We build grilling stations and sell them through catering-equipment dealers, who install and look after them. Cooks stand over the heat for hours, turning food and carrying it to the pass. We need a six-axis robot arm, bolted to the floor beside the grill, that does this with ordinary utensils clamped to a round bar. Food lies close to the foot as well as at full reach, and the pass may lie behind the arm.

Fat and splashes reach the arm, so no cable or hose may hang outside it. Gripping utensils need air for three double-acting grippers, one plain air line, 24 V signals and a network line at the tool end. The arm must hold its load when power fails, and a mechanical limit must end the base's swing. A dealer's fitter must be able to change a drive and find the zero positions again on site. The control cabinet with its motor amplifiers exists and stands apart.

| Need | Target or limit |
|---|---|
| Load, tool included | 6 kg, centred up to 100 mm beyond the tool face |
| Reach, base axis to wrist centre | 901 mm |
| Swing of the base | at least 300° |
| Half turn, loaded and stretched | 1 s |
| Return to a taught point | within 0.5 mm |
| Mass | 60 kg at most |
| Footprint | 350 × 230 mm at most |
| Floor fixing | four M10 studs, 35 mm high, on a 160 mm square; two 8 mm dowels midway along opposite sides |
| Tool face | ISO 9409-1-31.5 |
| Utensil bar | 30 mm diameter, at least 170 mm free |
| Protection | IP54, 5 to 45 °C |
| Cabinet supply | 230 V, 2000 W |
| Volume | 2000 a year |

---

**What 6 kg at full stretch asks**

The worst static case is the arm held out level. From the shoulder to the load's centre is 455 + 421 + 80 + 100 = 1056 mm, so the load asks 6 × 9.81 × 1.056 = 62 N m. The links' own weight adds about 84 N m by estimate, which makes 146 N m at A2. At the elbow the sum is about 54 N m. The wrist's bending axis sees 6 × 9.81 × 0.18 = 11 N m, and so does A4 when the hand is bent square.

The half turn sets A1. The load alone has 6 × 1.08² = 7 kg m² about the base axis; with the links I count on 13 kg m².

**Two near-equal links**

The reach is 25 + 455 + √(420² + 35²) = 901 mm. Near-equal links let the arm fold: with the elbow at 156° the wrist centre comes within about 220 mm of the shoulder axis. A split of 600 and 276 mm would reach as far but never come nearer than 324 mm, and food close to the foot would be lost.

**A fork at the shoulder and at the elbow**

A link hung on one side of its joint is simpler. But nearly all of A1's 350 N m peak passes through the shoulder as a tilting moment, and the A2 gear's bearing is allowed 300 N m. So the hub sits in a fork: the gear in the left cheek, a 95 × 120 × 13 mm ball bearing in the right. The two are about 125 mm apart, so the second takes up to 350 / 0.125 = 2.8 kN.

The A2 motor lies inside the hub, which is 121 mm wide. Outside the ear it would add its 104 mm to a shoulder 236 mm wide.

The two bearings must share one axis, although four machined seats set it. The drive flange has 0.12 mm of play and the journal 0.3 mm. Both are centred by the bearing before their screws are tightened, and retaining compound fills the gap.

**Drives, axis by axis**

Planetary gears with 3 arc minutes of play would let the tool face wander 0.8 mm at 956 mm. Strain wave gears have practically none, so all six axes use them.

- **A1:** 750 W, 80:1, 350 N m peak. The half turn takes 0.5 s at 360°/s plus 6.28 / (350 / 13) = 0.23 s for the ramps. A2's peak of 400 N m tilts this gear, so its output bearing is a larger one, allowed 560 N m.
- **A2:** 750 W, 100:1. The motor rides on the output, so the torque is 2.4 × 101 = 242 N m before losses. I count on 175 N m against 146.
- **A3:** 400 W, 80:1, 75 N m rated against 54.
- **A4:** 150 W through 26:44 spur gears and 50:1, 18 N m against 11.
- **A5:** 100 W, 80:1, 16 N m against 11.
- **A6:** 100 W, 50:1, 7 N m. That holds 6 kg up to 119 mm off its axis.

Every motor has a spring-applied brake. At A2 it holds 2.5 × 101 = 252 N m, so no counterbalance is needed.

**Turning the base round its own cables**

Fifteen cables and hoses pass from base to column, as a block of about 32 × 13 mm. Leading them through the middle of A1 would push the motor aside, into the space of the connectors and boards. Instead the motor stands upright in a tower, and the harness rolls round it in a channel as a loop of 71.5 mm radius.

A steel pin in the column meets a block in the base 0.6° past ±170°. At the drive's peak the pin takes 350 / 0.0825 = 4.2 kN, 31.5 mm below its socket. With an 18 mm shank that is 134 N m / 573 mm³ = 233 MPa, under the yield of S355. In a crash it is meant to bend and then be renewed.

**A slim wrist with its motors behind**

An A6 motor in the swinging head would save a belt and two mitre gears. But the head is 47 mm wide, the A5 seats leave about 30 mm inside, and the motor is 40 mm square. So the A5 and A6 motors lie 97.5 and 139.5 mm behind the joint and drive by belts. The A5 shaft runs through the hollow A6 pinion shaft, which keeps both belts on one side. The mitre gears also turn A6 when A5 moves, and the controller must correct it.

Nine lines go through a 17.5 mm tube in the hollow A4 gear. Three 5/2 valves sit in the wrist, beside the signal and network sockets and the plain air outlet.

**Castings, covers and turned parts**

The six structural pieces are hollow, with rooms that open sideways, so they need sand cores. At 2000 a year I sand cast them in A356 and mill the seats. This asks for 1 to 1.5° of draft, 2 mm of stock on machined faces, and 1.5 mm of room round covers in cored pockets. The link arm's waist is 108 × 82 mm with 10 mm walls. Taken as a plain box, it sees about 5 MPa at A2's peak, so stiffness and casting set the wall.

Curved covers and joint caps are moulded in ABS, sheet-metal plates are laser cut, and foam gaskets are die cut. Support journals, flanges and shafts are turned steel. The mitre gears are sintered, because a die forms their teeth. Motors, strain wave gears, bearings, belts, valves, sockets and seals are bought; the motors and gear housings are made to our order.

The utensil bar is aluminium, 30 × 197 mm, on a stainless adapter. Thread lock alone could let it unscrew, so a hardened 3 mm pin crosses bar and stud, sunk 1 mm at both ends. The two are reamed together once the bar is tight, and so stay a pair. The bar hides the adapter's screws, so it comes off again until these are in; a clamp across the bar then presses the pin in, which spares the wrist's bearings. A6's peak of 18 N m would load the pin with 18 / 0.012 = 1500 N on each side of the stud, or 212 MPa in shear. The hole leaves the stud 45 mm³ against bending. Even if the whole moment of the load, 6 × 9.81 × 0.087 = 5.1 N m, reached it, that would be 113 MPa; stainless 303 yields at 190 MPa. But A6's peak also twists the stud, with 18 N m / 139 mm³ = 129 MPa if the bar's seat has lost its grip. At worst both come to √(113² + 3 × 129²) = 250 MPa, over the yield. So the adapter needs a stronger stainless steel, such as 17-4PH, which yields above 700 MPa; the bar must still be kept tight and the stud tested at A6's peak.

**Keeping fat out**

O-rings seal the joint caps, foam squeezed by a third seals the covers, and lip seals close the gears. A greased felt strip closes the seam under the column.

**Assembly and getting back in**

Each fork is one piece, so its two bores can be machined in line. The hub slides in with its bearing. The gear enters from the left, the motor from the right: its 94 mm corners pass the bearing's 95 mm bore. The journal and its liner follow. The wrist is then built on the A4 gear, the harness threaded, and the covers and caps closed.

The A2 and A3 motors come out the same way; two threads in the journal jack it off. But the harness runs through both journals, so it must first be unplugged in the arm and the wrist and drawn back. The A5 and A6 motors come out under the right wrist cover, once their belts, pulleys and screws are taken off under the left one. The A1 motor leaves only downward, so the arm must be unbolted from the floor. The A4 motor needs the harness drawn back and the wrist taken off. The wrist's screws are reached through a bore behind the swing head, so the head and the A5 and A6 motors must come out first. Each motor takes its brake with it, so a hoist must first hold the links, and the whole arm before it is unbolted. Where to sling them has to be worked out.

Sprung pins find a V notch at a known angle of A1 to A5. A6 is set by two marks.

**Against the brief**

- **Load:** met at rest on every axis. A2 has only 29 N m to spare, so the heat of a fast cycle at 6 kg is to be tested.
- **Reach:** met, 901 mm. How near the foot the bar can work at the grill's height has to be worked out.
- **Swing and limit:** met, 340° against 300°, with a stop. A pass in the 20° left over behind is reached overhead, as A2 leans back to 10° below level. The pin's behaviour in a crash is to be tested.
- **Half turn:** 0.73 s by calculation, with A1 giving up to 350 × 6.28 = 2.2 kW, more than the supply. Friction, rotor inertia and what the power cap adds are to be tested.
- **Return to a point:** to be tested.
- **Mass:** met, 52.5 kg with the bar, against 60 kg.
- **Footprint:** met, 318 × 209 mm against 350 × 230 mm.
- **Floor fixing and tool face:** met. The foot has 11 mm holes on a 160 mm square, where the nuts end 25 mm up the 35 mm studs, and 8 mm dowel holes midway along two sides. The tool face has M5 threads and a 5 mm pin hole on a 31.5 mm circle, round a 20 mm recess.
- **Utensil bar:** met, 197 mm free. A cross pin through bar and stud keeps it from unscrewing; the stud must change to the stronger steel, and is to be tested at A6's peak.
- **IP54, 5 to 45 °C:** to be tested, the felt seam first. Work low over fire is missed: ABS covers won't stand open flame, so the wrist needs a shield. Its shape, clear of the swinging head and the sockets, and the heat behind it have to be worked out.
- **Supply:** to be tested. The motors' ratings add up to 2250 W, so they can't all run at full rating together. The controller must therefore cap the cabinet's whole draw at 2000 W, which may slow some moves; the buyer has to be asked whether the existing one can.
- **Holding without power:** met by the brakes, with 252 N m against 146 at A2, 1.3 × 81 = 105 against 54 at A3, and 34 and 32 against 11 at A4 and A5.
- **Air, signals and network:** met, at the wrist, with six valve outlets for three grippers, one plain air outlet and two M8 sockets.
- **Nothing outside:** met as far as the wrist. Missed with a gripping utensil, whose own leads run outside from there past A5 and A6. Hiding them takes hollow A5 and A6 drives and a thicker wrist; would the buyer accept a closed, heat-resistant sleeve instead, and a shorter turn of A6, whose ±350° would wind it up?
- **Drive change on site:** missed until it is worked out where to sling the links and the arm, and then to be tested. It will be slow, because the harness must be drawn back for A2, A3 and A4, the wrist emptied and taken off for A4, and the arm unbolted for A1.
- **Zeroing on site:** missed until a probe is chosen that fits the cartridges' M8 × 1 heads; it isn't part of this design. A6's marks are read by eye, to about half a degree. That moves a point 100 mm off the axis by 0.9 mm, so a finer way to set A6 has to be worked out.
- **Volume:** the processes suit 2000 a year.

Two weak spots remain. The wrist harness twists ±185° over about 330 mm, or 560° a metre, which is more than ordinary torsion cable is made for; it needs a life test. The buffers of A2, A3 and A5 hold the drives' peak torque but don't catch an arm at full speed, which is left to the controller and the brakes. If those fail it could strike a cook, so a guard that stops the drives when opened must keep people out of reach; it takes room at the pass. Until its size, its lock and the way food gets through it are worked out, safe work beside cooks is missed.

Not yet in the model below, and holding up release: the guard, the sling points, the flame shield, the adapter's stronger steel, the probe, a finer zero for A6, the bar's reach near the foot and the buyer's answers on the leads and the power cap.

design.py (build123d, millimetres) builds the pieces and their assembly, and ends with product, the parts list, where each made piece names the folder of its shop programs. Its other words: bodies: what moves as one, the first standing still; joins: how the copies of a body hold; joints: a tree, each at 0 in the pose drawn; stops: copies that meet at the end of a range; couples: gears, screws, belts and cables; springs: their two ends; cables: drawn only; order: each copy with the way it comes from, and how far; show: about six seconds of the product at work; stands: false if it is held, hung or bolted down; mounted: what a wall, door or bench holds; yearly: how many are made in a year; spec: the ratings, loads, sizes and flows of such a product; drives: what moves each axis; tools: tool points with their payload; tolerances: datums, sizes and fits that matter, by piece. Part 1 of 5:

FILE: design.py
"""Six-axis robot arm, 6 kg payload and 901 mm reach, with its grilling rod."""
import math
from bisect import bisect
from collections import namedtuple
from functools import cache
from itertools import accumulate

from build123d import *


# ================================================================ sizes
# Each link has its own frame: x forward or along the link, y to the robot's left, z up.
SHOULDER_X, SHOULDER_Z = 25, 400
LINK_LENGTH, ELBOW_OFFSET, FOREARM, HAND = 455, 35, 420, 80
POSE = dict(A1=125, A2=-15, A3=47, A4=0, A5=10, A6=0)
RANGE = dict(A1=(-170, 170), A2=(-190, 45), A3=(-120, 156), A4=(-185, 185), A5=(-120, 120), A6=(-350, 350))
SPEED = dict(A1=360, A2=300, A3=360, A4=381, A5=388, A6=615)
RATIO = dict(A1=80, A2=100, A3=80, A4=50, A5=80, A6=50)  # of the strain wave gears

# ---- skins. A row is (place along the link, low, high, right, left, fullness right, fullness left): 2 is an ellipse, 5 nearly square.
DRAFT, STOCK, LEAD = 1.5, 2, 0.5  # degrees on castings; on cast faces that are machined; lead-in chamfers
EDGE_BREAK = 0.3  # the castings' open milled edges are broken so much; the swing head and the plates are tumbled instead; drawn sharp
FOOT_X, FOOT_Y, FOOT_T, FOOT_CUT, FOOT_PITCH = 207, 209, 17, 22, 160
BARREL_R, BARREL_FOOT_R, BASE_TOP, SEAM = 97, 101, 211, 1
BOX_REAR, BOX_HALF, BOX_TOP, BOX_R, BOX_KNEE, BOX_SLOPE = -214, 64, 198, 32, 84, 45
COLUMN_ROWS = [(BASE_TOP + SEAM - STOCK, -97, 97, -97, 97, 2, 2), (240, -96, 97, -99, 99, 2.05, 2.05), (281, -91, 98, -107, 107, 2.25, 2.25),
               (325, -77, 101, -121, 121, 2.65, 2.65), (360, -64, 106, -134, 134, 2.9, 2.9), (388, -59.5, 109, -141, 141, 3, 3),
               (SHOULDER_Z, SHOULDER_X - 84.5, SHOULDER_X + 84.5, -141, 141, 3, 3)]
GAP_FLOOR = 292
GAP = [(-130, 264), (-60, GAP_FLOOR), (62, GAP_FLOOR), (86, 275.5), (130, 232), (130, 505), (-130, 505)]  # between the column's ears
HUB_R = 83.5
LINK_MID = 6  # the beam lies toward the link's back, so that it clears the column at the end of A2
LINK_ROWS = [(30, -52, 60, -58, 58, 4.5, 4.5), (70, -42, 54, -57.5, 57.5, 4.5, 4.5), (105, -36, 48, -55, 55, 4, 4), (150, -35, 47, -54, 54, 4, 4),
             (210, -36, 48, -60, 60, 4, 4), (276, -40, 52, -76, 76, 4, 4), (340, -47, 59, -92, 92, 4, 4), (385, -57, 69, -102, 102, 3.7, 3.7),
             (420, -68, 72, -119, 119, 3.2, 3.2), (445, -73, 73, -128, 128, 3, 3), (LINK_LENGTH, -73.5, 73.5, -128, 128, 3, 3)]
BAND_RISE = 3.5  # the raised band on the link arm's back, which widens into the fork
BAND_RIGHT, BAND_LEFT = [(50, -1), (130, -1), (185, -3), (260, -20), (335, -50), (368, -63)], [(50, 44), (130, 42), (185, 45), (260, 57), (335, 73), (368, 77)]
FORK_ROOT, FORK_SIDE, FORK_R, FORK_LEAN = 290, 332, 42, 0.07  # the fork's root lies further back at the link's front, and so clears the arm at the end of A3
DRUM_R, NECK_END = 72.5, 123
ARM_ROWS = [(-44, -20, 50, -36, 36, 3, 3), (-20, -40, 72, -40, 40, 3.4, 3.4), (15, -55, 81, -45, 45, 3.4, 3.4), (55, -55, 82.5, -49, 49, 3.1, 3.1),
            (90, -42, 82.5, -49.5, 49.5, 3.1, 3.1), (NECK_END + STOCK, -31, 82, -47.5, 47.5, 3.2, 3.2)]
WRIST_REAR, WRIST_R = -286, 38.5
WRIST_ROWS = [(WRIST_REAR - STOCK, -46.5, 46.5, -46.5, 46.5, 2, 2), (-264, -47.5, 46.5, -50, 46.5, 2.2, 2), (-228, -49, 45, -58, 48, 3.1, 2.3),
              (-170, -47, 44, -61, 53, 3.7, 2.9), (-110, -43, 42, -59, 54, 3.9, 3.3), (-55, -40, 40, -56, 54, 4, 3.9), (-15, -38.6, 38.6, -56, 54, 4, 4),
              (0, -WRIST_R, WRIST_R, -56, 54, 4, 4)]
HEAD_R, HEAD_HALF, NOSE_D, NOSE_START, NOSE_STEP, NOSE_END = 36, 23.5, 60, 37, 42, 70
BLEND, NOSE_BLEND = 8, 4  # where the link's beam, the arm's neck and the nose grow out of their hubs
EAR_RIB = (122, 25, 9, 4)  # on the left ear's rim, beside the seam: from and through so many degrees; width, height
A2_LUG_RIB, A3_LUG_RIB = (35, 27, 10, 2), (-15, 27, 10, 3)  # likewise on the right, under the zeroing lugs
LINK_KNOB, NECK_KNOBS, NOSE_KNOB = (100, 18, 60, 18), [(108, 30, 52, 12), (108, 6, 51, 12)], (48, 21, 25, 10)  # x, z, how far out, diameter; the link has one on each side, the others are on the right

# ---- bought drives, built to the robot maker's order with these pilots and bolt circles
# A gear's origin is the middle of its output face, and its body lies toward +z. steps: (diameter, from, to) of the housing; flange: which step is bolted;
# cup: the flexspline's diameter; roller: half the diagonal of the crossed rollers' track; tilt: the moment that this bearing is allowed, N m; pin: the output's dowel (diameter, length, radius, angle).
Gear = namedtuple("Gear", "size steps flange pcd count screw out_d out_long out_pcd out_count out_screw hub hub_from hub_to bore grams cup roller tilt pin", defaults=(None,))
GEAR_A1 = Gear(32, ((109, 2.5, 9.5), (128, 9.5, 44.5), (100, 44.5, 61.5)), 1, 118, 12, 5, 102, 19, 76, 12, 5, 24, 1, 57.5, 14, 3600, 82, 4, 560)
GEAR_32 = Gear(32, ((88, 4.5, 13.5), (110, 13.5, 44.5), (103, 44.5, 57.5)), 1, 100, 12, 5, 76, 15, 66, 12, 5, 24, 1, 53.5, 14, 2700, 82, 2.3, 300)
GEAR_25 = Gear(25, ((70, 4.5, 13.5), (88, 13.5, 34.5), (85, 34.5, 48)), 1, 79, 12, 4, 60, 13, 51, 12, 4, 24, 1, 44, 14, 1400, 64, 2.3, 150)
GEAR_A4 = Gear(17, ((68, 2, 18), (80, 18, 25), (60, 25, 31)), 1, 74, 8, 3, 60, 10, 38, 8, 4, 27, 1, 42.5, 21, 640, 44, 2.3, 124)
GEAR_A5 = Gear(17, ((48, 3, 8), (62, 8, 21.5)), 1, 56, 8, 3, 40, 8, 22, 8, 3, 12, 1, 19, 6, 340, 40, 1.6, 60, (4, 10, 15.5, 157.5))
GEAR_A6 = Gear(14, ((NOSE_D, -5.5, -2), (47, -2, 24)), 0, 53.5, 6, 3, 39, 9, 14, 6, 3, 14, 9.5, 25, 10, 270, 39, 1.8, 40, (5, 8, 15.75, 180))
LONG_CUPS = dict(A1=(153, 395), A2=(178, 433), A3=(82, 178))  # the main gears hold high-torque sets of full length, with cups 40 and 32.5 long: their rated and peak N m
# A motor's origin is the middle of its face, and its shaft points to +z. stages: (diameter, end) of stator, brake and resolver.
Motor = namedtuple("Motor", "watts torque brake frame corner pcd screw flange pilot stages rotor shaft shaft_long grams")
MOTOR_750 = Motor(750, 2.4, 2.5, 80, 94, 84, 5, 8, 50, ((75, 56), (58, 78), (44, 104)), 45, 14, 40, 2100)
MOTOR_400 = Motor(400, 1.3, 1.3, 60, 79, 70, 4, 7, 38, ((58, 48), (48, 68), (38, 90)), 36, 14, 30, 1150)
MOTOR_150 = Motor(150, 0.4, 0.4, 40, 54, 46, 3, 6, 30, ((39, 38), (36, 58), (32, 72)), 23, 6, 16, 480)
MOTOR_100 = Motor(100, 0.32, 0.4, 40, 54, 46, 3, 6, 22, ((39, 34), (36, 56), (32, 70)), 22, 6, 25.5, 450)
MOTOR_PILOT_T, SOCKET_W, SOCKET_OUT, KEY_W, KEY_H, FLAT, AIR_GAP = 2.5, 11, 3.8, 5, 2, 0.5, 0.4
GEARS = dict(A1=GEAR_A1, A2=GEAR_32, A3=GEAR_25, A4=GEAR_A4, A5=GEAR_A5, A6=GEAR_A6)
MOTORS = dict(A1=MOTOR_750, A2=MOTOR_750, A3=MOTOR_400, A4=MOTOR_150, A5=MOTOR_100, A6=MOTOR_100)
GEAR_LID, CUP_WALL = 2, 0.6
HUB_WEB, END_SCREW, LID_BOSS, LID_PLUG = 4, (5, 16), (18, 6), (10, 1, 8, 14, 3)  # a screw draws a main wave generator's web onto the motor shaft's end; DIN 908: thread, pitch, length, collar
A5_WEB, A5_END_SCREW, A5_LID_HOLE = (13, 2.5), (3, 8), 7  # the A5 shaft slips into its wave generator as far as a web (where, thickness), and is drawn against it through the lid
SPLINE, SPLINE_PLAY, SPLINE_NECK = (0.5, 18), 0.03, (7.6, 8)  # the A6 shaft slides in its wave generator: module and teeth; the hob's run-out behind them, diameter and length
BELT_PITCH, BELT_W, PULLEY_W, PULLEY_RIM, PULLEY_TEETH, BELT_TRAVEL = 3, 6, 8.5, 0.75, 24, 1
BELT_TEETH = dict(A5=89, A6=117)
BELT_BACK, BELT_LAND, BELT_TOOTH, PULLEY_GROOVE = 0.8, 0.4, ((0.35, 1.1), (0.8, 0.55), (0.95, 0)), (2, 1.3)  # HTD 3M: half a tooth (along, deep); a groove's width and depth
BEARING_61819, BEARING_6806, BEARING_6900, BEARING_6000, BEARING_6001, NEEDLE_BEARING = (95, 120, 13), (30, 42, 7), (10, 22, 6), (10, 26, 8), (12, 28, 8), (6, 10, 6)
SEAL, SHAFT_SEAL, TUBE_SEAL, END_CAP = (24, 35, 7), (6, 10, 2), (20, 26, 4), (47, 7)
PITCH = {3: 0.5, 4: 0.7, 5: 0.8, 6: 1, 8: 1.25, 10: 1.5, 12: 1.75}
CLEAR = {3: 3.4, 4: 4.5, 5: 5.5, 10: 11}
CAP_HEAD = {3: 5.5, 4: 7, 5: 8.5}  # ISO 4762; the head is as high as the thread is thick
BUTTON_HEAD = {3: (5.7, 1.65), 4: (7.6, 2.2)}  # ISO 7380
KEY = dict(ISO4762={3: 2.5, 4: 3, 5: 4}, ISO7380={3: 2, 4: 2.5})
NUT, WASHER = {5: (8, 4.7), 10: (16, 8.4)}, (20, 10.5, 2)  # ISO 4032: across flats, height; ISO 7089 M10
SPRING_WASHER, SET_SCREW = (8.8, 5.1, 1.6), (3, 5)  # DIN 7980 M5; ISO 4026
COUNTERBORE = {CLEAR[4]: 8, CLEAR[5]: 9.5}

# ---- the shoulder and the elbow: a fork round a hub, the gear in the left cheek and a journal in the right one
Flange = namedtuple("Flange", "d thick pcd count clock spigot gear motor")  # without a spigot, its rim centres it
FLANGE_A1 = Flange(128, 14, 116, 12, 15, 100, GEAR_A1, MOTOR_750)
FLANGE_LARGE, FLANGE_SMALL = Flange(140, 14, 126, 10, 0, 0, GEAR_32, MOTOR_750), Flange(116, 12, 104, 8, 2.5, 0, GEAR_25, MOTOR_400)
Fork = namedtuple("Fork", "x z inner outer sunk half flange pry")  # pry: the angle at which a blade gets under the caps
SHOULDER = Fork(SHOULDER_X, SHOULDER_Z, 62.5, 118, 3, 60.5, FLANGE_LARGE, -90)
ELBOW = Fork(LINK_LENGTH, 0, 54.5, 96, 0, 52.5, FLANGE_SMALL, 180)
CHEEK_WALL, OPENING_D, RECESS, FLANGE_BORE = 9.5, 112, 2, 30
FIT = 0.02  # what comes off a pilot
# The gear's bearing and the support bearing share one axis. A mandrel in the support bearing centres the drive flange before its screws are tightened,
# and the journal finds its place in that bearing before its own are. Both have this much play in their seats, which retaining compound fills.
RIM_FIT, JOURNAL_PLAY = 0.12, 0.3
JOURNAL_D, JOURNAL_T, JOURNAL_PILOT, JOURNAL_PCD, JOURNAL_BORE, JOURNAL_SCREW = 111, 4, 96, 104, 88, 4
HUB_PRESS, HUB_SUNK, HUB_RELIEF, HUB_LIP, HUB_CORE = 0.07, 0.5, (114, 1), 19, 100  # the support bearing's outer ring stays tight in the aluminium up to 80 C
LINER_WALL, LINER_LIP_R, LINER_BARB, LINER_PLAY, LINER_RIB = 1.8, 55.4, 0.7, 0.1, (1, 2.5)  # its lip covers the journal's screws, and two ribs hold it to a head on each side
LINER_TIE_X, LINER_SLOT = -47, (5.6, 2.2, 18)  # a tie through two slots in the lip anchors the harness: their length, width and place
CAP_D, CAP_RIM, CAP_DOME, CAP_WALL, CAP_SPIGOT, CAP_SPIGOT_WALL, CAP_LAND = 116, 4, 5.5, 2.5, 6.7, 1.6, 1.4
SNAP_AT, SNAP_W, SNAP_D = 2.6, 3.1, 112.5  # the shallow groove into which a cap's O-ring springs
CAP_RING, CAP_GROOVE = (108, 2.5), 108.1  # greased; it is squeezed 22% on its way in, and 12% in the groove
CAP_MOUTH, CAP_LEAD, PRY_NOTCH = 113.6, 20, (9.525, 1.5, 66)  # the opening's lead-in: diameter, degrees; the notch under a cap's rim: width, depth, radius of its end's centre

# ---- A1 and the base
BASE_WALL, SLOPE_WALL, DECK_UNDER, DECK_TOP, TOWER_TOP, TOWER_R, TOWER_LIP = 15, 14, 68, 80, 157.5, (51, 63.5), 8  # the A1 drive stands on a tower
CHANNEL_R, CHANNEL_BORE, CHANNEL_WINDOW, CHANNEL_BACK = 80.5, (159, 51), (56, 44, 6), 92  # round it the harness loop lies in a channel, whose wall is bored where the loop slides
LOOP_CEILING, LOOP_INNER, LOOP_OUTER, COLUMN_WALL = 231, 64, 92.5, 12  # the stop's room under the column, above and outside the loop
# The A1 stop: a pin of soft steel hangs in the column and meets a block in the base's rim, 0.6 degrees past the range. It stays straight under the drive's peak torque.
STOP_R, STOP_ANGLE, STOP_PIN_D, STOP_PRESS, STOP_TIP = 82.5, 90, 18, 0.04, (12, 12, 6)  # the tip's diameter and length, and that of the cone above it
STOP_SOCKET, STOP_SLOT, STOP_BOSS = (250, 292), (44, 19), (50, 64, 299)  # the pin is held between these heights, and swings in a slot below them; its boss's width, inner face and top
STOP_POCKET, STOP_PLAY, STOP_INNER = (83.65, 20, 12.7, 16), 0.2, 80  # the block's pocket: radius, degrees each way, width, depth; the block stays behind the channel's wall
STOP_STEPS, STOP_SCREWS = ((80, 11), (30, 16.5), (15, 29)), (85, 16.5)  # width and height of the block's foot, shoulder and lug; its screws' radius, and degrees each way
FELT_R, FELT, FELT_GROOVE = 93.4, (3.175, 5), 3.2  # the strip that closes the seam under the column, squeezed 16%
LOOP_R, LOOP_LOW, LOOP_HIGH, LOOP_FOLD = 71.5, 102, 190, 332
ENTRY_ANGLE, ENTRY_R, RISER_ANGLE, RISER_R, RISER_WINDOW = 190, 28, -65, 40, (-31, 15)  # the bends that lead into the loop and out of it; the window over that, along x
Tie = namedtuple("Tie", "opening deep hole")  # a cable tie on a saddle, which is screwed down so far under the harness's middle
TIE, TIE_BAND, TIE_FOOT, TIE_ANGLES = Tie((13.4, 32.4, 2), 22, (0, 10)), (4.8, 0.6), 3, (203, -58)  # one at each end of the loop
BOTTOM_X, BOTTOM, BOTTOM_T, BOTTOM_DEEP = -66, (274, 110, 28), 3.04, 5.5  # the bottom cover: middle; length, width, corner
PLATE_AT, PLATE, PLATE_T = 84, (112, 96, 10), 4.76  # the connector plate: its middle lies so far up the slope
X30_AT, X30, X30_CUT, X30_HOLES = -26, (36, 72, 3), (26, 52, 3), (24, 63)
Socket = namedtuple("Socket", "thread pitch flange face tail mate pins")  # a panel socket, or with no pins a bulkhead union for 4 mm air tube
SOCKET_M23, SOCKET_M12, AIR_UNION = Socket(20, 1.5, 26, 18, 14, 17, 12), Socket(16, 1.5, 20, 4, 15, 12, 8), Socket(10, 0.75, 13, 6, 12, 4.2, 0)
SOCKET_X41, SOCKET_XPN41 = Socket(10, 0.75, 13, 3, 12, 8, 12), Socket(10, 0.75, 13, 3, 12, 8, 8)
PLATE_SOCKETS = dict(X31=(12, -23, SOCKET_M23), X32=(10, 4, SOCKET_M12), XPN1=(10, 26, SOCKET_M12), AIR1=(34, 4, AIR_UNION), AIR2=(34, 26, AIR_UNION))  # up the slope, across
X30_T, X30_HIGH, X30_TAIL, X30_PITCH, EARTH_AT = 3, 24, 14, 7.6, (37, -23)
X30_GASKET, X30_LIFT = 1.5, 1.2  # the rubber under its flange, free and squeezed
BOARD_X, BOARD, BOARD_HOLES, BOARD_T, STANDOFF = -120, (130, 80), (122, 72), 1.6, (4.2, 10)
MEMORY_X, MEMORY, MEMORY_HOLES = -30, (24, 36), 28
BOARD_PLUGS = dict(A1=(-22, -34), A2=(8, -34), A3=(38, -34), A4=(-22, 34), A5=(8, 34), A6=(38, 34), X31=(-59, -12), X32=(-59, 14), memory=(59, -18), wrist=(59, 14))
MEMORY_PLUG, PLUG_H, CABLE_GAP = (7, 0), 6, 0.2
MAIN_CABLE, WRIST_CABLE, CABLE_D, EARTH_CABLE = 7, 5, 4, 3  # screened 4 x 0.75 + 2 x 0.25 and 4 x 0.25 + 2 x 0.14 mm2, fluoropolymer insulated; signals and air; 2.5 mm2
LINK_TIE, LINK_TIE_AT, MOTOR_TIE_AT = Tie((35.8, 9.6, 2), 12, (7, 10)), (295, -54), 5  # the A2 motor's tie lies so far from its end
CROSS_TIE_R, CROSS_TIE_Y, SLACK_R = 39, -4, 53  # the harness is tied behind the A3 motor, and hangs under it in a slack loop that gives 50 mm
WRIST_TIE_OUT, WRIST_TIE_Y, WRIST_BEND = 28, -13, 22  # in the wrist it bends to the right, and is tied along the A6 motor
FLOOR_COVER_X, FLOOR_COVER, FLOOR_COVER_T = 12, (88, 92, 8), 1.9
STUD_LONG, PIN_D, PIN_Y = 35, 8, 80  # the anchor studs go on into the floor, and are drawn down to its face
EARTH_STUD, EARTH_INSIDE, TERMINAL = 30, 10, (8.5, 1.7, 15.75, 4.8, 7)  # a ring terminal for M5: its palm's width and thickness, its reach, its barrel's diameter and length
BASE_EARTH, COLUMN_EARTH, LINK_EARTH, ARM_EARTH, WRIST_EARTH = (-55, 20), (35, 31), (305, 46), (88, 57), (-173, 19, 18)
EARTH_BOSS, EARTH_FACE, EARTH_PITCH, EARTH_RISE, ARM_EARTH_PAD = 14, 16, 16, 2, 16  # each earth lead has a boss of its own, spot-faced and masked from paint; those in the arm stand on a pad so deep
SIDE_BOSS, SIDE_KNOB = (10, 270, 108, 18), (9, 5)  # on the column: x, z, how far out, diameter; the knob on each

# ---- covers
LINK_WALL, ARM_WALL, WRIST_WALL, COVER_WALL, COVER_GAP, COVER_GRIP, PANEL_GRIP = 10, 8, 6, 2.5, 0.6, 2.5, 4
POCKET_GAP, POCKET_WALL = 1.5, 4.5  # round a cover in a cored pocket, which strays by 0.8
LINK_COVER, LINK_COVER_X, LINK_COVER_Y, LINK_COVER_LEAN = (150, 56, 8), 308, 70.5, 12
ARM_COVER, ARM_COVER_AT, ARM_COVER_LEAN = (76, 70, 8), 55, 25
COVER_INSET, WELL_D, NOTCH_W, WRIST_COVER_WALL = 8, 8.5, 6.6, 2.2  # of a panel's screws; the room for M4 and M3 heads
COVER_FILLET, WELL_WALL, CREASE_R = 1.3, 1.6, 20  # inside a cover: its corners, half a wall; the wall round a panel's wells, thin against sinks; the blend where the link cover runs onto the cheek
WRIST_SEAT, BELT_COVER_FROM, SIDE_COVER_FROM, SIDE_COVER_TO = 35, -180, -244, -52
BELT_COVER_SCREWS, SIDE_COVER_SCREWS = (-166, -130, -72), (-228, -166, -92, -70)

# ---- seals. Foam is squeezed by a third: a plate lies on the metal round its frame's rebate, and a moulded cover stands on feet.
FOAM, THIN_FOAM, SQUEEZED, FRAME_W, WRIST_GASKET_W = 3, 1.5, 2 / 3, 3.5, 11
REBATE, FOOT_D = FOAM * SQUEEZED, {3: 6, 4: 8}
GATE_ROOM = 0.6  # where a cover is gated, its gasket ends so far inside the rim, clear of the gate's stub

# ---- the stops of A2, A3 and A5. Each buffer meets within 2 degrees past its axis's range, and holds the drive's peak torque; at speed, the controller's limits and the brakes stop the arm.
Buffer = namedtuple("Buffer", "d high thread")
BUFFER, BUFFER_FRONT, BUFFER_REAR, BUFFER_SMALL, BUFFER_STUD, BUFFER_LUG = Buffer(12, 10, 4), Buffer(25, 10, 6), Buffer(25, 15, 6), Buffer(8, 8, 4), 6, 16
A2_FRONT_STOP, A2_REAR_STOP, A2_REAR_LEAN, A5_STOP = 119, (-62, 20, 314), -6, 41  # along the link's front; on a boss on the column's floor; up the wrist's ramps
A3_FRONT_STOP, A3_REAR_STOP, A3_STOP_LEAN = (321, -11.5), (319.5, 42), 23  # on lugs in the fork's root

# ---- what lies open under each cover and plate
LINK_OPENING, ARM_OPENING = (LINK_COVER[0] - 4 * COVER_INSET - 2, LINK_COVER[1] - 12, 6), (ARM_COVER[0] - 14, ARM_COVER[1] - 4 * COVER_INSET, 6)
OPENINGS = dict(connectors=(96, 74, 12), bottom=(250, 86, 10), floor=(62, 78, 10), valves=(65, 38, 2))

# ---- A4
A4_PLATE, A4_PLATE_Z, A4_PLATE_T, A4_PLATE_EDGE = (95, 113, 33), 25.5, 10, 1
A4_PLATE_SCREWS = [(side * y, z) for side in (1, -1) for y, z in ((32, 67), (39, -2))]
A4_PLATE_PINS, A4_PIN = [(40, 18), (-40, 18)], (5, 16)
# The motor drives the hollow gear through a pair of spur gears, which run in grease for life in a shut room of the plate, and need no setting.
SPUR_MODULE, PINION_TEETH, WHEEL_TEETH, SPUR_PLAY = 1, 26, 44, 0.08
PINION_W, PINION_HUB, WHEEL_W, WHEEL_HUB, SPUR_CLEAR = 7, (14, 6.5), 6, (36, 5), 1  # a hub's diameter and length; the room before and behind the teeth
A4_BOSS_T, A4_BOSS_R, A4_BOSS_LOW, WHEEL_ROOM_D, TUBE_WAY = 18, 27.5, -20.5, 49, 22
SKIRT_BORE, WRIST_BACK_WALL, BACK_HOLE, TUBE_COLLAR, TUBE_D, TUBE_BORE, TUBE_LONG = 82, 8, 27, (30.5, 5), 20, 17.5, 49.5
BUSH_BORE, BUSH_SPIGOT, BUSH_FLANGE, BUSH_PRESS, MOUTH_R = 17, 3, (28, 2), 0.1, 4  # the harness enters the tube through a bush that stands still; both mouths are rounded
TUBE_RING = 5.8  # the radius on which the cables lie in the tube
ACCESS_X, ACCESS_D, ACCESS_BOSS = -58, 45.5, (53, 11)  # a bore through the fork's root lets a straight driver reach the A4 gear's screws; an end cap shuts it

# ---- A5 and A6
CHEEK_GAP, CHEEK_BOSS_R, CHEEK_CAST, CHEEK_RELIEF, RIGHT_CHEEK = 24.5, 35.5, 26, 32.5, 46  # the gap is milled at the bosses, and wider where it stays as cast
CHEEK_EDGE = 1  # the bosses are cast with a bevel, of which so much is left round their milled faces, where no chamfer mill reaches
RAMP = [(-40, 4), (-74, 44)]  # where the nose lies at the ends of A5
BULKHEAD, BELT_FLOOR, BELT_ROOM_R, BELT_LANE = 24, 29, 24.5, 14
MOTOR_BAY_X, MOTOR_BAY, MOTOR_SEAT = -118.5, (88, 50, 7), (88, 46, 7)
PULLEY_Y = dict(A5=41, A6=32)
HEAD_WALL, HEAD_ROOM_R, BEVEL_BOSS, BEVEL_WAY, A6_BEARINGS, GREASE_PLUG = 16, 28, 17, 26, 22, (5, 6)
WRIST_JOURNAL_D, WRIST_JOURNAL_T, WRIST_JOURNAL_PILOT, WRIST_JOURNAL_SCREWS = 47, 3.5, 32, (10, 17)
HEAD_FLOAT = 0.5  # the A5 gear locates the head, so the bearing opposite floats on the wrist journal, this far from its shoulder
GEAR_COVER_T, GEAR_COVER_GRIP, FILLER = 5, 1.5, (17, 13, 1, 4)  # a screw in a recess shuts the A5 gear's grease hole: its radius, the recess's diameter and depth, its thread
BEVEL_MODULE, BEVEL_TEETH, BEVEL_FRONT, BEVEL_BACK, BEVEL_MOUNT, BEVEL_BORE, BEVEL_HUB, BEVEL_PLAY = 1, 24, 8.3, 15.5, 16.3, 9, 12.6, 0.08
SHIM, BEARING_SPACER = (9.1, 13, 0.2), (10.1, 13, 1)  # bore, outside, thickness; the shims are chosen to set the mitre gears' play
PRESS, BEARING_FIT, SMALL_RING_FIT, TIGHT = 0.06, 0.01, 0.012, 0.02  # the interference of the cable tube, of inner rings, of small outer rings, and of pins, gears and large outer rings
PINION_BORE, PINION_SEAT, PINION_SHOULDER, A6_COLLAR, INPUT_SHAFT = 6.5, 14, 20, 15, 5.995
TOOL_D, TOOL_T, TOOL_PCD, TOOL_RECESS, TOOL_RECESS_DEEP, TOOL_PIN, TOOL_SPIGOT = 40, 12, 31.5, 20, 9, 5, 8  # ISO 9409-1-31.5; 6 of the recess are clear over the screws
VALVE_PLATE_X, VALVE_PLATE, VALVE_PLATE_Z, VALVE_PLATE_T, VALVE_LEDGE = -203, (88, 48, 5), -41, 3.04, 6
VALVE_AT, VALVES, VALVE_PITCH, PORT_PITCH, MIDDLE_SOCKET, OUTER_SOCKET = -10, (42, 34, 24), 10.5, 9, 26, (17.5, 11.5)
PORT_PLUG, SILENCER, PORT_THREAD = (8, 2.5), (8, 4), 4
ADAPTER_T, ADAPTER_PILOT, STEM_D, STEM_LONG, ROD_D, ROD_LONG, ROD_SCREW, ROD_THREAD = 5, 4, 18, 8, 30, 197, 12, 22
ROD_PIN, ROD_PIN_AT = (3, 28), 16  # it crosses the rod and its stud, which are reamed together: diameter, length; how far up the rod

# ---- zeroing; insides. The probe pushes a cartridge's sprung pin onto the next link's face, and finds where it drops into a V notch. A6 is set by two marks.
Gauge = namedtuple("Gauge", "r angle lean zero")  # where the pin's point lies about its axis, how far it leans out, and the axis's angle at the notch
GAUGES = dict(A1=Gauge(100, 90, 15, -90), A2=Gauge(75, 40, 30, -90), A3=Gauge(65.5, 8, 30, 90), A4=Gauge(44.5, 180, 35, 0), A5=Gauge(32.5, 48, 30, 0))
CARTRIDGE_AF, CARTRIDGE_HEX, CARTRIDGE_H, CARTRIDGE_THREAD, CARTRIDGE_LONG, CARTRIDGE_WELL, LUG_D = 10, 2.5, 9.5, 6, 7, (4.6, 6.5), 15
CARTRIDGE_NOSE = 13  # the greased pin is guided over 16 and stands out 6, so the notch lifts it at any friction up to 0.35
PROBE_THREAD, GAUGE_CAP = (8, 1), (10.5, 7.5, 1.2)  # the probe screws on in place of a cap: its diameter, depth and top
GAUGE_REACH, GAUGE_CLEAR, GAUGE_D, GAUGE_PLAY, GAUGE_HEAD, GAUGE_POINT = 18, 1, 2.5, 0.03, (4.4, 1), (0.4, 1.8)  # from the cartridge's seat to the face; how far the pin rests off it
GAUGE_CLIP, GAUGE_GROOVE, GAUGE_SPRING = (1.9, 4.5, 0.5), 0.6, (0.3, 4, 4, 7.5)  # DIN 6799; the spring's wire, outside, coils and free length: 0.8 N at rest, 1.6 N in the notch
NOTCH_ANGLE, NOTCH_DEEP, NOTCH_RUN, MARK = 120, 1, (-2, 6), (1.587, 0.6, 6)  # a notch runs outward past the pin's point; an A6 mark's width, depth and length


# ================================================================ shapes
def quarter(x, mid, high, wide, n):
    """A quarter of a section across X: from the parting (y = 0) at height mid + high, round to the widest line at y = wide."""
    lean = math.copysign(min(math.tan(math.radians(DRAFT)) * abs(wide), 0.3 * abs(high)), high)
    turns = [k * math.pi / 400 for k in range(201)]
    rise = [math.sin(t) ** (2 / n) for t in turns]
    fine = [Vector(x, wide * r, mid + (high - lean * r) * max(math.cos(t), 0) ** (2 / n)) for t, r in zip(turns, rise)]
    fine[-1] = Vector(x, wide, mid)
    run = [0, *accumulate((b - a).length for a, b in zip(fine, fine[1:]))]
    spots = [(bisect(run, s := run[-1] * k / 7) - 1, s) for k in range(1, 7)]
    points = [fine[0], *(fine[i] + (fine[i + 1] - fine[i]) * ((s - run[i]) / (run[i + 1] - run[i])) for i, s in spots), fine[-1]]
    ways = [way.normalized() * (run[-1] / 7) for way in (Vector(0, wide, -lean), Vector(0, 0, -high))]
    return Edge.make_spline(points, ways, parameters=list(range(8)), scale=False)


def section(x, low, high, right, left, n_right, n_left):
    return Wire([quarter(x, (low + high) / 2, way * (high - low) / 2, *side) for side in ((left, n_left), (right, n_right)) for way in (1, -1)])


def row_at(rows, x):
    """The row at x, on curves that pass through the given rows and never overshoot them."""
    rates = [[(v - u) / (b[0] - a[0]) for u, v in zip(a, b)] for a, b in zip(rows, rows[1:])]
    slopes = [rates[0], *([2 * p * q / (p + q) if p * q > 0 else 0 for p, q in zip(a, b)] for a, b in zip(rates, rates[1:])), rates[-1]]
    k = min(max(bisect([r[0] for r in rows], x) - 1, 0), len(rows) - 2)
    h = rows[k + 1][0] - rows[k][0]
    t = (x - rows[k][0]) / h
    return tuple((1 + 2 * t) * (1 - t) ** 2 * a + t * (1 - t) ** 2 * h * p + t * t * (3 - 2 * t) * b + t * t * (t - 1) * h * q
                 for a, b, p, q in zip(rows[k], rows[k + 1], slopes[k], slopes[k + 1]))


def body(rows, wall=0.0, barrel=False, count=13):
    """A smooth solid along X through the rows; with wall, the room inside it. barrel closes the far end round an axis along Y."""
    even = [row_at(rows, rows[0][0] + (rows[-1][0] - rows[0][0]) * k / (count - 1)) for k in range(count)]
    even = [(x, low + wall, high - wall, right + wall, left - wall, *n) for x, low, high, right, left, *n in even]
    solid = Solid.make_loft([section(*row) for row in even])
    if barrel:
        x, low, high, right, left, n_right, n_left = even[-1]
        mid = (low + high) / 2
        half = Face(Wire([quarter(x, mid, high - mid, left, n_left), quarter(x, mid, high - mid, right, n_right), Edge.make_line((x, right, mid), (x, left, mid))]))
        solid = solid.fuse(Solid.revolve(half, 180, Axis((x, 0, mid), (0, 1, 0))))
    return solid


def across(y=0, way=1, x=0, z=0):
    """A plane at y whose normal points left (1) or right (-1)."""
    return Plane((x, y, z), x_dir=(1, 0, 0), z_dir=(0, way, 0))


def along(x=0, way=1, z=0):
    """A plane at x whose normal points forward (1) or back (-1)."""
    return Plane((x, 0, z), x_dir=(0, 1, 0), z_dir=(way, 0, 0))


def level(z=0, way=1, x=0):
    """A plane at z whose normal points up (1) or down (-1)."""
    return Plane((x, 0, z), x_dir=(1, 0, 0), z_dir=(0, 0, way))


def circle_of(pcd, count, start=0):
    return [(pcd / 2 * math.cos(a := math.radians(start + 360 * k / count)), pcd / 2 * math.sin(a)) for k in range(count)]


def corners(long, wide, x=0):
    return [(x + i * long / 2, j * wide / 2) for i, j in ((-1, -1), (1, -1), (1, 1), (-1, 1))]


def rod(plane, d, start, end, at=(0, 0), taper=0):
    """A round bar along the plane's normal; with taper (degrees) it narrows toward its end."""
    foot = Plane(plane.from_local_coords((*at, start)), x_dir=plane.x_dir, z_dir=plane.z_dir * math.copysign(1, end - start))
    long = abs(end - start)
    return Solid.make_cone(d / 2, d / 2 - long * math.tan(math.radians(taper)), long, foot) if taper else Solid.make_cylinder(d / 2, long, foot)


def block(x0, x1, y0, y1, z0, z1):
    return Solid.make_box(x1 - x0, y1 - y0, z1 - z0, Plane((x0, y0, z0)))


def outline(points, radius=0):
    """A face in XY through the corners (x, y) or (x, y, radius)."""
    face = Face(Wire.make_polygon([p[:2] for p in points]))
    for p in points:
        if r := p[2] if len(p) > 2 else radius:
            face = face.fillet_2d(r, [min(face.vertices(), key=lambda v: math.hypot(v.X - p[0], v.Y - p[1]))])
    return face


def pad(long, wide, radius, grow=0):
    return outline(corners(long + 2 * grow, wide + 2 * grow), max(radius + grow, 1))


def arc_slot(r, turn, wide):
    """A face along an arc about the origin, so many degrees to each side of +x."""
    with BuildSketch(mode=Mode.PRIVATE) as slot:
        SlotArc(Edge.make_circle(r, start_angle=-turn, end_angle=turn), wide)
    return slot.face()


def involute(module, teeth, thin, tip=1.1, root=1.25):
    """A face with spur teeth of 20 degrees, one of them on +x. thin comes off each tooth's thickness; tip and root are in modules."""
    pitch = module * teeth / 2
    base, low, high = pitch * math.cos(math.radians(20)), pitch - root * module, pitch + tip * module
    unwound = lambda r: math.tan(a := math.acos(min(base / r, 1))) - a
    spread = lambda r: (math.pi * module / 2 - thin) / (2 * pitch) + unwound(pitch) - unwound(r) + 0.2 * module / low * (r == low and root > 1)  # the hob rounds the root
    radii = [low + (high - low) * k for k in (0, 0.12, 0.3, 0.5, 0.75, 1)]
    point = lambda r, a: Vector(r * math.cos(a), r * math.sin(a))
    flanks = [[point(r, 2 * math.pi * k / teeth + side * spread(r)) for r in radii[::-side]] for k in range(teeth) for side in (-1, 1)]
    land = lambda a, b: Edge.make_three_point_arc(a, (a + b).normalized() * a.length, b)
    return Face(Wire([edge for a, b in zip(flanks, flanks[1:] + flanks[:1]) for edge in (Edge.make_spline(a), land(a[-1], b[0]))]))


def prism(plane, face, start, end):
    return Solid.extrude(plane.offset(start) * face, plane.z_dir * (end - start))


def drafted(plane, size, start, end, degrees=DRAFT, grow=0):
    """A rounded block (length, width, corner radius) that narrows from start to end."""
    lean = abs(end - start) * math.tan(math.radians(degrees))
    return Solid.make_loft([(plane.offset(h) * pad(*size, grow - k)).outer_wire() for h, k in ((start, 0), (end, lean))], ruled=True)


def hexagon(across_flats, start, end):
    return prism(Plane.XY, outline(circle_of(across_flats / math.cos(math.pi / 6), 6)), start, end)


def moved(plane, u, v):
    return Plane(plane.from_local_coords((u, v, 0)), x_dir=plane.x_dir, z_dir=plane.z_dir)


def spoke(plane, r, angle):
    """A plane at the radius r and the angle in the given one, with x pointing outward."""
    out = plane.x_dir * math.cos(math.radians(angle)) + plane.y_dir * math.sin(math.radians(angle))
    return Plane(plane.origin + out * r, x_dir=out, z_dir=plane.z_dir)


def turned(profile, plane=Plane.XY):
    """A round solid about the plane's normal, from corners (radius, height) or (radius, height, fillet)."""
    return plane * Solid.revolve(Plane.XZ * outline(profile), 360, Axis.Z)


def drum(radius, crown, half):
    """A crowned drum about Y: two arcs that lean away from the parting."""
    lean = half * math.tan(math.radians(DRAFT))
    mid, edge = radius - lean / 2 - crown / 4, radius - lean - crown
    arcs = [Edge.make_three_point_arc((radius, 0, 0), (mid, way * half / 2, 0), (edge, way * half, 0)) for way in (1, -1)]
    rim = Wire.make_polygon([(edge, half, 0), (0, half, 0), (0, -half, 0), (edge, -half, 0)], close=False)
    return Solid.revolve(Face(Wire([*arcs, *rim.edges()])), 360, Axis.Y).rotate(Axis.Y, 170)


def blended(hub, beam):
    """A hub and the beam that grows out of it, with a fillet between them. Both are symmetric about the parting."""
    both = hub + beam
    seam = max(new_edges(hub, beam, combined=both), key=lambda edge: edge.center().Y + edge.center().Z)
    left = both.fillet(BLEND, [seam]).split(across())
    return left + left.mirror(across())


# A row of holes enters at its plane, against the plane's normal. kind: "clear", "tap" (blind), "tap through", "ream" (blind), "ream to floor" (as deep as the drill) or "ream through"; sunk: the depth of a counterbore.
Holes = namedtuple("Holes", "plane spots d deep kind pitch sunk", defaults=(None, 0))
# A round seat, cut from its plane down to deep; fit: it takes a bearing or a pilot, and has a lead-in.
Seat = namedtuple("Seat", "plane d deep fit", defaults=(False,))


def drilled(rows):
    """What drills and taps take out. Threads are plain, at the major diameter."""
    cuts = []
    for plane, spots, d, deep, kind, pitch, sunk in rows:
        profile = [(0, 0.01), (d / 2, 0.01), (d / 2, -deep), (0, -deep)]
        if kind == "tap":
            core, floor = (d - (pitch or PITCH[d])) / 2, -deep - 2 * (pitch or PITCH[d])
            profile[3:] = [(core, -deep), (core, floor), (0, floor - 0.6 * core)]
        elif kind == "ream":
            core = d / 2 - (0.1 if d < 13 else 0.25)
            profile[3:] = [(core, -deep), (core, -deep - 1), (0, -deep - 1 - 0.6 * core)]
        elif kind == "ream to floor":
            profile[3:] = [(d / 2 - 0.25, -deep), (0, -deep - 0.6 * (d / 2 - 0.25))]
        if sunk:
            profile[1:2] = [(COUNTERBORE[d] / 2, 0.01), (COUNTERBORE[d] / 2, -sunk), (d / 2, -sunk)]
        cuts += [turned(profile, moved(plane, *spot)) for spot in spots]
    return cuts


def bored(seats, above=3):
    """What the mill takes out of round seats."""
    return [turned([(0, above), (d / 2 + LEAD * fit, above), *([(d / 2 + LEAD, 0), (d / 2, -LEAD)] if fit else []), (d / 2, -deep), (0, -deep)], plane) for plane, d, deep, fit in seats]


def tap_holes(rows):
    """The threads of a piece, as product lists them."""
    return [dict(male=False, d=h.d, pitch=h.pitch or PITCH[h.d], **{"from": list(h.plane.from_local_coords((*s, 0))), "to": list(h.plane.from_local_coords((*s, -h.deep)))})
            for h in rows if h.kind.startswith("tap") for s in h.spots]


def stepped(steps, bores=(), edge=LEAD, tip=()):
    """The half section of a turned piece from its outside steps and its bores, each (diameter, from, to) in rising z; its outer edges are chamfered.
    tip: the corners of a stud or a recess on a solid piece's last face."""
    out = [(d / 2, z) for d, a, b in steps for z in (a, b)]
    inner = [(d / 2, z) for d, a, b in bores for z in (a, b)] or [(0, out[0][1]), (0, out[-1][1])]
    ring, profile = out + inner[::-1], []
    for before, p, after in zip(ring[-1:] + ring, ring, ring[1:] + ring[:1]):
        a, b = Vector(*before) - Vector(*p), Vector(*after) - Vector(*p)
        cut = min(edge, 0.4 * a.length, 0.4 * b.length) if p[0] and a.cross(b).Z < 0 else 0
        profile += [tuple(Vector(*p) + way.normalized() * cut)[:2] for way in (a, b)] if cut else [p]
    return [*profile[:-2], *tip, profile[-1]] if tip else profile


# ================================================================ the shoulder's and the elbow's seats
def cheek_seats(fork, way):
    """From outside in: the cap's recess, the opening, and the bore for the gear (left) or the journal (right)."""
    face, wall = across(way * fork.outer, way, fork.x, fork.z), fork.inner + CHEEK_WALL
    pilot = fork.flange.gear.steps[0][0] if way > 0 else JOURNAL_PILOT
    return [*([Seat(face, CAP_D + 1.2, fork.sunk)] if fork.sunk else []), Seat(face.offset(-fork.sunk), OPENING_D, fork.outer - fork.sunk - wall),
            Seat(face.offset(wall - fork.outer), pilot, CHEEK_WALL + 1, True)]


CAP_LEAD_DEEP = (CAP_MOUTH - OPENING_D) / 2 / math.tan(math.radians(CAP_LEAD))


def cap_seat(fork, way):
    """Where a cap's rim lies; x points to its pry notch."""
    return spoke(across(way * (fork.outer - fork.sunk), way, fork.x, fork.z), 0, -way * fork.pry)


def cap_cuts(fork, way):
    """The groove for a cap's O-ring, its lead-in, and the pry notch."""
    seat, (wide, deep, end) = cap_seat(fork, way), PRY_NOTCH
    return [rod(seat, SNAP_D, -SNAP_AT - SNAP_W, -SNAP_AT), rod(seat, CAP_MOUTH, 0, -CAP_LEAD_DEEP - 0.5, taper=CAP_LEAD),
            seat * block(0, end, -wide / 2, wide / 2, -deep, fork.sunk + 1) + rod(seat, wide, -deep, fork.sunk + 1, (end, 0))]


JOURNAL_SPOTS = circle_of(JOURNAL_PCD, 6, 30)  # the harness leaves between two of them


def cheek_holes(fork):
    gear, wall = fork.flange.gear, fork.inner + CHEEK_WALL
    return dict(gear=Holes(across(wall, 1, fork.x, fork.z), circle_of(gear.pcd, gear.count), gear.screw, CHEEK_WALL + 0.01, "tap through"),
                journal=Holes(across(-wall, -1, fork.x, fork.z), JOURNAL_SPOTS, JOURNAL_SCREW, CHEEK_WALL + 0.01, "tap through"))


def cheek_cores(fork):
    """The cored openings of both cheeks, with their prints."""
    return [rod(across(0, way, fork.x, fork.z), d - 2 * STOCK, start, end, taper=taper) for way in (1, -1)
            for d, start, end, taper in ((OPENING_D, fork.inner + CHEEK_WALL + STOCK, fork.outer + STOCK, 0), (OPENING_D, fork.outer + STOCK, fork.outer + 25, 3),
                                         (cheek_seats(fork, way)[-1].d, fork.inner - 2, fork.inner + CHEEK_WALL + 4, 0))]


def hub_seats(fork):
    """The drive flange's recess on the left; on the right the support bearing's bore, and the relief behind it."""
    right, deep = across(-fork.half, -1), BEARING_61819[2] + HUB_SUNK
    return [Seat(across(fork.half), fork.flange.d, fork.flange.thick, True), Seat(right, BEARING_61819[1] - HUB_PRESS, deep, True), Seat(right.offset(-deep), *HUB_RELIEF)]


def hub_holes(fork):
    flange = fork.flange
    return Holes(across(fork.half - flange.thick), circle_of(flange.pcd, flange.count, flange.clock), 5, 16, "tap")


def hub_room(fork, radius, beyond):
    """A hub's hollow, joined to the hollow beyond it, with the cores of both its bores."""
    left, right, flange, (_, outer, wide) = fork.half - fork.flange.thick - 14, HUB_LIP - fork.half, fork.flange, BEARING_61819
    rings = [rod(across(), flange.d + 10, left, fork.half + 9), rod(across(), outer + 14, -fork.half - 9, right)]
    cores = [rod(across(), flange.pcd - 16, left - 1, fork.half - 6), rod(across(), flange.d - 2 * STOCK, fork.half - flange.thick + STOCK, fork.half + STOCK),
             rod(across(), flange.d - 2 * STOCK, fork.half + STOCK, fork.half + 25, taper=3), rod(across(), HUB_CORE, right + 1, -fork.half),
             rod(across(), outer - 2 * STOCK, wide + HUB_SUNK - STOCK - fork.half, -fork.half - STOCK), rod(across(), outer - 2 * STOCK, -fork.half - STOCK, -fork.half - 25, taper=3)]
    return beyond.cut(*rings).fuse(turned([(0, right), (radius, right, 4), (radius, left, 4), (0, left)], across()), *cores)


def lug(plane, start, d=LUG_D):
    """A round boss, which ends at the plane."""
    return turned([(0, start), (d / 2 - 0.04 * start, start), (d / 2, 0, 2), (0, 0)], plane)


def knob(size, way=-1):
    x, z, out, d = size
    return lug(across(way * out, way, x, z), -15, d)


def rim_rib(fork, radius, way, size):
    """A low rib on a cheek's rim, beside the seam."""
    start, turn, wide, high = size
    rib = outline([(radius - 8, -2 * way), (radius + high, -2 * way), (radius + high - 0.5, way * wide, 2), (radius - 8, way * wide)])
    return Pos(fork.x, way * fork.inner, fork.z) * Solid.revolve(rib, -turn, Axis.Y).rotate(Axis.Y, -start)


def gauge_seat(plane, axis):
    """Where a zeroing cartridge bears. The plane is the next link's face, with its origin on their axis."""
    r, angle, lean, _ = GAUGES[axis]
    face = spoke(plane, r, angle)
    out = face.z_dir * math.cos(math.radians(lean)) + face.x_dir * math.sin(math.radians(lean))
    return Plane(face.origin + out * GAUGE_REACH, x_dir=face.y_dir, z_dir=out)


def gauge_lug(seat, boss):
    """A boss that ends at a cartridge's seat."""
    return boss.split(seat, Keep.BOTTOM)


def cheek_lug(seat, start):
    """The lug on a right cheek's rim, from y = start outward."""
    middle = seat.origin - seat.z_dir * 3
    return gauge_lug(seat, rod(across(0, -1, middle.X, middle.Z), LUG_D + 2, -start, 8 - seat.origin.Y, taper=2))


def gauge_holes(seat):
    return dict(gauge_way=Holes(seat, [(0, 0)], CARTRIDGE_THREAD - PITCH[CARTRIDGE_THREAD], GAUGE_REACH + 1, "clear"), gauge=Holes(seat, [(0, 0)], CARTRIDGE_THREAD, CARTRIDGE_LONG + 1.5, "tap"))


def notch(face):
    """The V along the plane's x, as a chamfer mill leaves it."""
    start, end, wide = *NOTCH_RUN, (NOTCH_DEEP + 0.5) * math.tan(math.radians(NOTCH_ANGLE / 2))
    vee = prism(along(), outline([(0, -NOTCH_DEEP), (wide, 0.5), (-wide, 0.5)]), start, end)
    return face * vee.fuse(*(turned([(0, -NOTCH_DEEP), (wide, 0.5), (0, 0.5)], level(x=x)) for x in NOTCH_RUN))


def mark(face):
    """An A6 mark, down a rim from the plane's origin."""
    wide, deep, long = MARK
    return rod(face, wide, 1, -long, (wide / 2 - deep, 0))


def earth_holes(plane, *spots):
    return Holes(plane, spots, 5, 10, "tap")


def earth_bosses(holes, long):
    """As they are cast, with their stock."""
    return [rod(holes.plane, EARTH_BOSS, STOCK, -long, spot) for spot in holes.spots]


def earth_faces(holes):
    return [Seat(moved(holes.plane.offset(STOCK), *spot), EARTH_FACE, STOCK) for spot in holes.spots]


def panel_screws(seat, size):
    return Holes(seat, corners(size[0] - 2 * COVER_INSET, size[1] - 2 * COVER_INSET), 4, 7, "tap")


def panel_frame(seat, size):
    """The metal under a panel's seat: a ledge, and a boss at each screw."""
    return [prism(seat, pad(*size, POCKET_GAP + POCKET_WALL), -5, 30), *(rod(seat, 15, 5, -11, spot, 3) for spot in panel_screws(seat, size).spots)]


def rebate(seat, name):
    """The room for a foam frame, round an opening and inside its plate's screws."""
    return prism(seat, pad(*OPENINGS[name], FRAME_W), -REBATE, 0.5)


def buffer_hole(plane, buffer, through=0):
    return Holes(plane, [(0, 0)], buffer.thread, through or BUFFER_STUD + 1.5, "tap through" if through else "tap")

# ================================================================ base
SLOPE = Plane((BOX_REAR, 0, BOX_KNEE), x_dir=(math.cos(math.radians(BOX_SLOPE)), 0, math.sin(math.radians(BOX_SLOPE))),
              z_dir=(-math.sin(math.radians(BOX_SLOPE)), 0, math.cos(math.radians(BOX_SLOPE))))
PLATE_SEAT = moved(SLOPE, PLATE_AT, 0)
BOTTOM_SEAT = level(BOTTOM_DEEP, -1, BOTTOM_X)
TIES = [Plane((*circle_of(2 * LOOP_R, 1, angle)[0], z), x_dir=(*circle_of(2, 1, angle)[0], 0), z_dir=(0, 0, way)) for angle, z, way in zip(TIE_ANGLES, (LOOP_LOW, LOOP_HIGH), (1, -1))]
TOWER_SEATS = [Seat(level(BASE_TOP), *CHANNEL_BORE), Seat(level(TOWER_TOP + STOCK), FLANGE_A1.d + 2, STOCK), Seat(level(TOWER_TOP), FLANGE_A1.spigot, TOWER_LIP + 0.5, True)]
A1_NOTCH = spoke(level(BASE_TOP), GAUGES["A1"].r, GAUGES["A1"].angle - GAUGES["A1"].zero)
STOP_SEAT = spoke(level(BASE_TOP - STOP_POCKET[3]), 0, STOP_ANGLE + 180)
STOP_SPOTS = [circle_of(2 * STOP_SCREWS[0], 1, way * STOP_SCREWS[1])[0] for way in (1, -1)]
FOOT_FACES = [Seat(moved(level(FOOT_T), *spot), 22.5, STOCK) for spot in corners(FOOT_PITCH, FOOT_PITCH)]
BASE_HOLES = dict(
    flange=Holes(level(TOWER_TOP), circle_of(FLANGE_A1.pcd, FLANGE_A1.count, FLANGE_A1.clock), 5, 16, "tap"), stop=Holes(STOP_SEAT, STOP_SPOTS, 5, 15.5, "tap"),
    earth=earth_holes(level(DECK_UNDER - EARTH_RISE, -1, BASE_EARTH[0]), (0, -BASE_EARTH[1]), (0, BASE_EARTH[1])),
    plate=Holes(PLATE_SEAT, corners(PLATE[0] - 14, PLATE[1] - 14), 4, 9, "tap"),
    bottom=Holes(BOTTOM_SEAT, [(x, way * (BOTTOM[1] / 2 - 5)) for x in (-104, 0, 104) for way in (1, -1)], 4, 7.5, "tap"),
    foot=Holes(level(FOOT_T), corners(FOOT_PITCH, FOOT_PITCH), CLEAR[10], FOOT_T + 0.01, "clear"),
    pins=Holes(level(0, -1), [(0, PIN_Y), (0, -PIN_Y)], PIN_D, 10, "ream"), tie=Holes(TIES[0].offset(-TIE.deep), [TIE.hole], 4, 6.5, "tap"))


@cache
def base_skin(stock=0):
    x, y, cut = FOOT_X / 2, FOOT_Y / 2, FOOT_CUT
    plan = lambda k: outline([(i * (x - k - a), j * (y - k - b)) for i, j, a, b in
                              ((1, 1, 0, cut), (1, 1, cut, 0), (-1, 1, cut, 0), (-1, 1, 0, cut), (-1, -1, 0, cut), (-1, -1, cut, 0), (1, -1, cut, 0), (1, -1, 0, cut))], 14)
    lean = math.tan(math.radians(DRAFT))
    with BuildPart() as foot:
        loft([level(h) * plan(h * lean) for h in (-STOCK, FOOT_T)], ruled=True)
        fillet(foot.faces().sort_by(Axis.Z)[-1].edges(), 2)
    with BuildPart() as box:  # the rear box, whose slope takes the connector plate
        add(drafted(level(x=BOX_REAR / 2 + 10), (20 - BOX_REAR, 2 * BOX_HALF, BOX_R), -STOCK, BOX_TOP, 1.2))
        split(bisect_by=SLOPE.offset(-STOCK), keep=Keep.BOTTOM)
        fillet([e for f in box.faces() if f.normal_at().Z > 0.5 for e in f.edges()], 9)
    with BuildPart() as skin:
        add(foot.part)
        add(Solid.make_cone(BARREL_FOOT_R, BARREL_R, BASE_TOP + 2 * STOCK, level(-STOCK)))
        add(box.part)
        add(drafted(PLATE_SEAT, PLATE, -STOCK - 1, stock, BOX_SLOPE + 2, 4.2))
        add(drafted(A1_NOTCH, (20, 20, 4), -32, STOCK + 1, 2))  # the pad of the A1 notch
        add(block(-300, 300, -300, 300, -stock, BASE_TOP + stock), mode=Mode.INTERSECT)
    return skin.part


@cache
def base_room():
    lower, (inner, outer), lip, bore = BARREL_R - BASE_WALL + 1, TOWER_R, FLANGE_A1.spigot / 2 - STOCK, CHANNEL_BORE[0] / 2 - STOCK
    bored_to = BASE_TOP - CHANNEL_BORE[1]
    with BuildPart() as box:
        add(prism(level(x=BOX_REAR / 2 + 20), pad(-BOX_REAR + 16, 2 * BOX_HALF - 2 * BASE_WALL - 4, BOX_R - 10), FOOT_T, BOX_TOP - 9))
        split(bisect_by=SLOPE.offset(-SLOPE_WALL), keep=Keep.BOTTOM)
        add(rod(Plane.XY, 2 * CHANNEL_BACK, DECK_UNDER, BOX_TOP), mode=Mode.SUBTRACT)
    with BuildPart() as room:
        add(turned([(0, FOOT_T), (lower + 1, FOOT_T, 5), (lower, DECK_UNDER, 5), (inner, DECK_UNDER), (inner, TOWER_TOP - TOWER_LIP), (lip, TOWER_TOP - TOWER_LIP), (lip, TOWER_TOP + STOCK),
                    (outer, TOWER_TOP + STOCK), (outer, DECK_TOP, 2), (CHANNEL_R, DECK_TOP, 2), (CHANNEL_R, bored_to), (bore, bored_to + 6), (bore, BASE_TOP + STOCK),
                    (bore - 1, BASE_TOP + 25), (0, BASE_TOP + 25)]))
        add(prism(along(z=LOOP_LOW), pad(*CHANNEL_WINDOW), -CHANNEL_BACK - 4, -LOOP_R))  # the harness enters the channel here
        add(box.part)
        add(drafted(BOTTOM_SEAT, OPENINGS["bottom"], BOTTOM_DEEP + STOCK, 28, 3))
        add(prism(BOTTOM_SEAT, pad(*OPENINGS["bottom"]), -FOOT_T, BOTTOM_DEEP + STOCK))
        add(prism(PLATE_SEAT, pad(*OPENINGS["connectors"]), -SLOPE_WALL - 3, STOCK))
        add(earth_bosses(BASE_HOLES["earth"], EARTH_RISE + 1), mode=Mode.SUBTRACT)
    return room.part


def felt_ring():
    low = BASE_TOP - FELT_GROOVE
    return rod(Plane.XY, 2 * FELT_R + FELT[0], low, low + FELT[1]) - rod(Plane.XY, 2 * FELT_R - FELT[0], low, low + FELT[1])


def make_base():
    with BuildPart() as base:
        add(base_skin())
        add(base_room(), mode=Mode.SUBTRACT)
        add(prism(BOTTOM_SEAT, pad(*BOTTOM, 0.5), 0, BOTTOM_DEEP + 1), mode=Mode.SUBTRACT)
        add([*bored(TOWER_SEATS, 0.3), *bored(FOOT_FACES + earth_faces(BASE_HOLES["earth"]), 1), notch(A1_NOTCH)], mode=Mode.SUBTRACT)
        add(prism(STOP_SEAT, arc_slot(*STOP_POCKET[:3]), 0, STOP_POCKET[3] + 1), mode=Mode.SUBTRACT)
        add([rebate(BOTTOM_SEAT, "bottom"), rebate(PLATE_SEAT, "connectors"), felt_ring()], mode=Mode.SUBTRACT)
        add(drilled(BASE_HOLES.values()), mode=Mode.SUBTRACT)
    return base.part


# ================================================================ rotating column
UPRIGHT = Plane((0, 0, 0), x_dir=(0, 0, 1), z_dir=(1, 0, 0)).location  # stands a body up: its length along z, its height along x
A1_OUTPUT = TOWER_TOP + FLANGE_A1.thick - 2 * RECESS
A1_SEAT = Seat(level(BASE_TOP + SEAM, -1), GEAR_A1.steps[2][0], GEAR_A1.steps[2][2] - GEAR_A1.steps[2][1] + 0.5, True)
FLOOR_SEAT = level(GAP_FLOOR, 1, FLOOR_COVER_X)
SIDE_BOSSES = [across(way * SIDE_BOSS[2], way, *SIDE_BOSS[:2]) for way in (1, -1)]
A1_GAUGE, A2_GAUGE = gauge_seat(level(BASE_TOP), "A1"), gauge_seat(across(-SHOULDER.half, -1, SHOULDER_X, SHOULDER_Z), "A2")
STOP_MOUTH = moved(level(STOP_SOCKET[0], -1), *circle_of(2 * STOP_R, 1, -STOP_ANGLE)[0])
A2_REAR_SEAT = Plane(A2_REAR_STOP, x_dir=(0, 1, 0), z_dir=(math.sin(math.radians(A2_REAR_LEAN)), 0, math.cos(math.radians(A2_REAR_LEAN))))
COLUMN_HOLES = dict(
    **cheek_holes(SHOULDER), a1=Holes(A1_SEAT.plane, circle_of(GEAR_A1.pcd, GEAR_A1.count), 5, 12, "tap"),
    floor=Holes(FLOOR_SEAT, corners(FLOOR_COVER[0] - 14, FLOOR_COVER[1] - 14), 4, 7.5, "tap"), stop=buffer_hole(A2_REAR_SEAT, BUFFER_REAR),
    earth=earth_holes(level(LOOP_CEILING + COLUMN_WALL + EARTH_RISE, 1, COLUMN_EARTH[0]), (0, -COLUMN_EARTH[1]), (0, COLUMN_EARTH[1])),
    pin=Holes(STOP_MOUTH, [(0, 0)], STOP_PIN_D, STOP_SOCKET[1] - STOP_SOCKET[0], "ream to floor"), tie=Holes(TIES[1].offset(-TIE.deep), [TIE.hole], 4, 6.5, "tap"),
    **{f"{axis} {name}": holes for axis, seat in (("a1", A1_GAUGE), ("a2", A2_GAUGE)) for name, holes in gauge_holes(seat).items()})
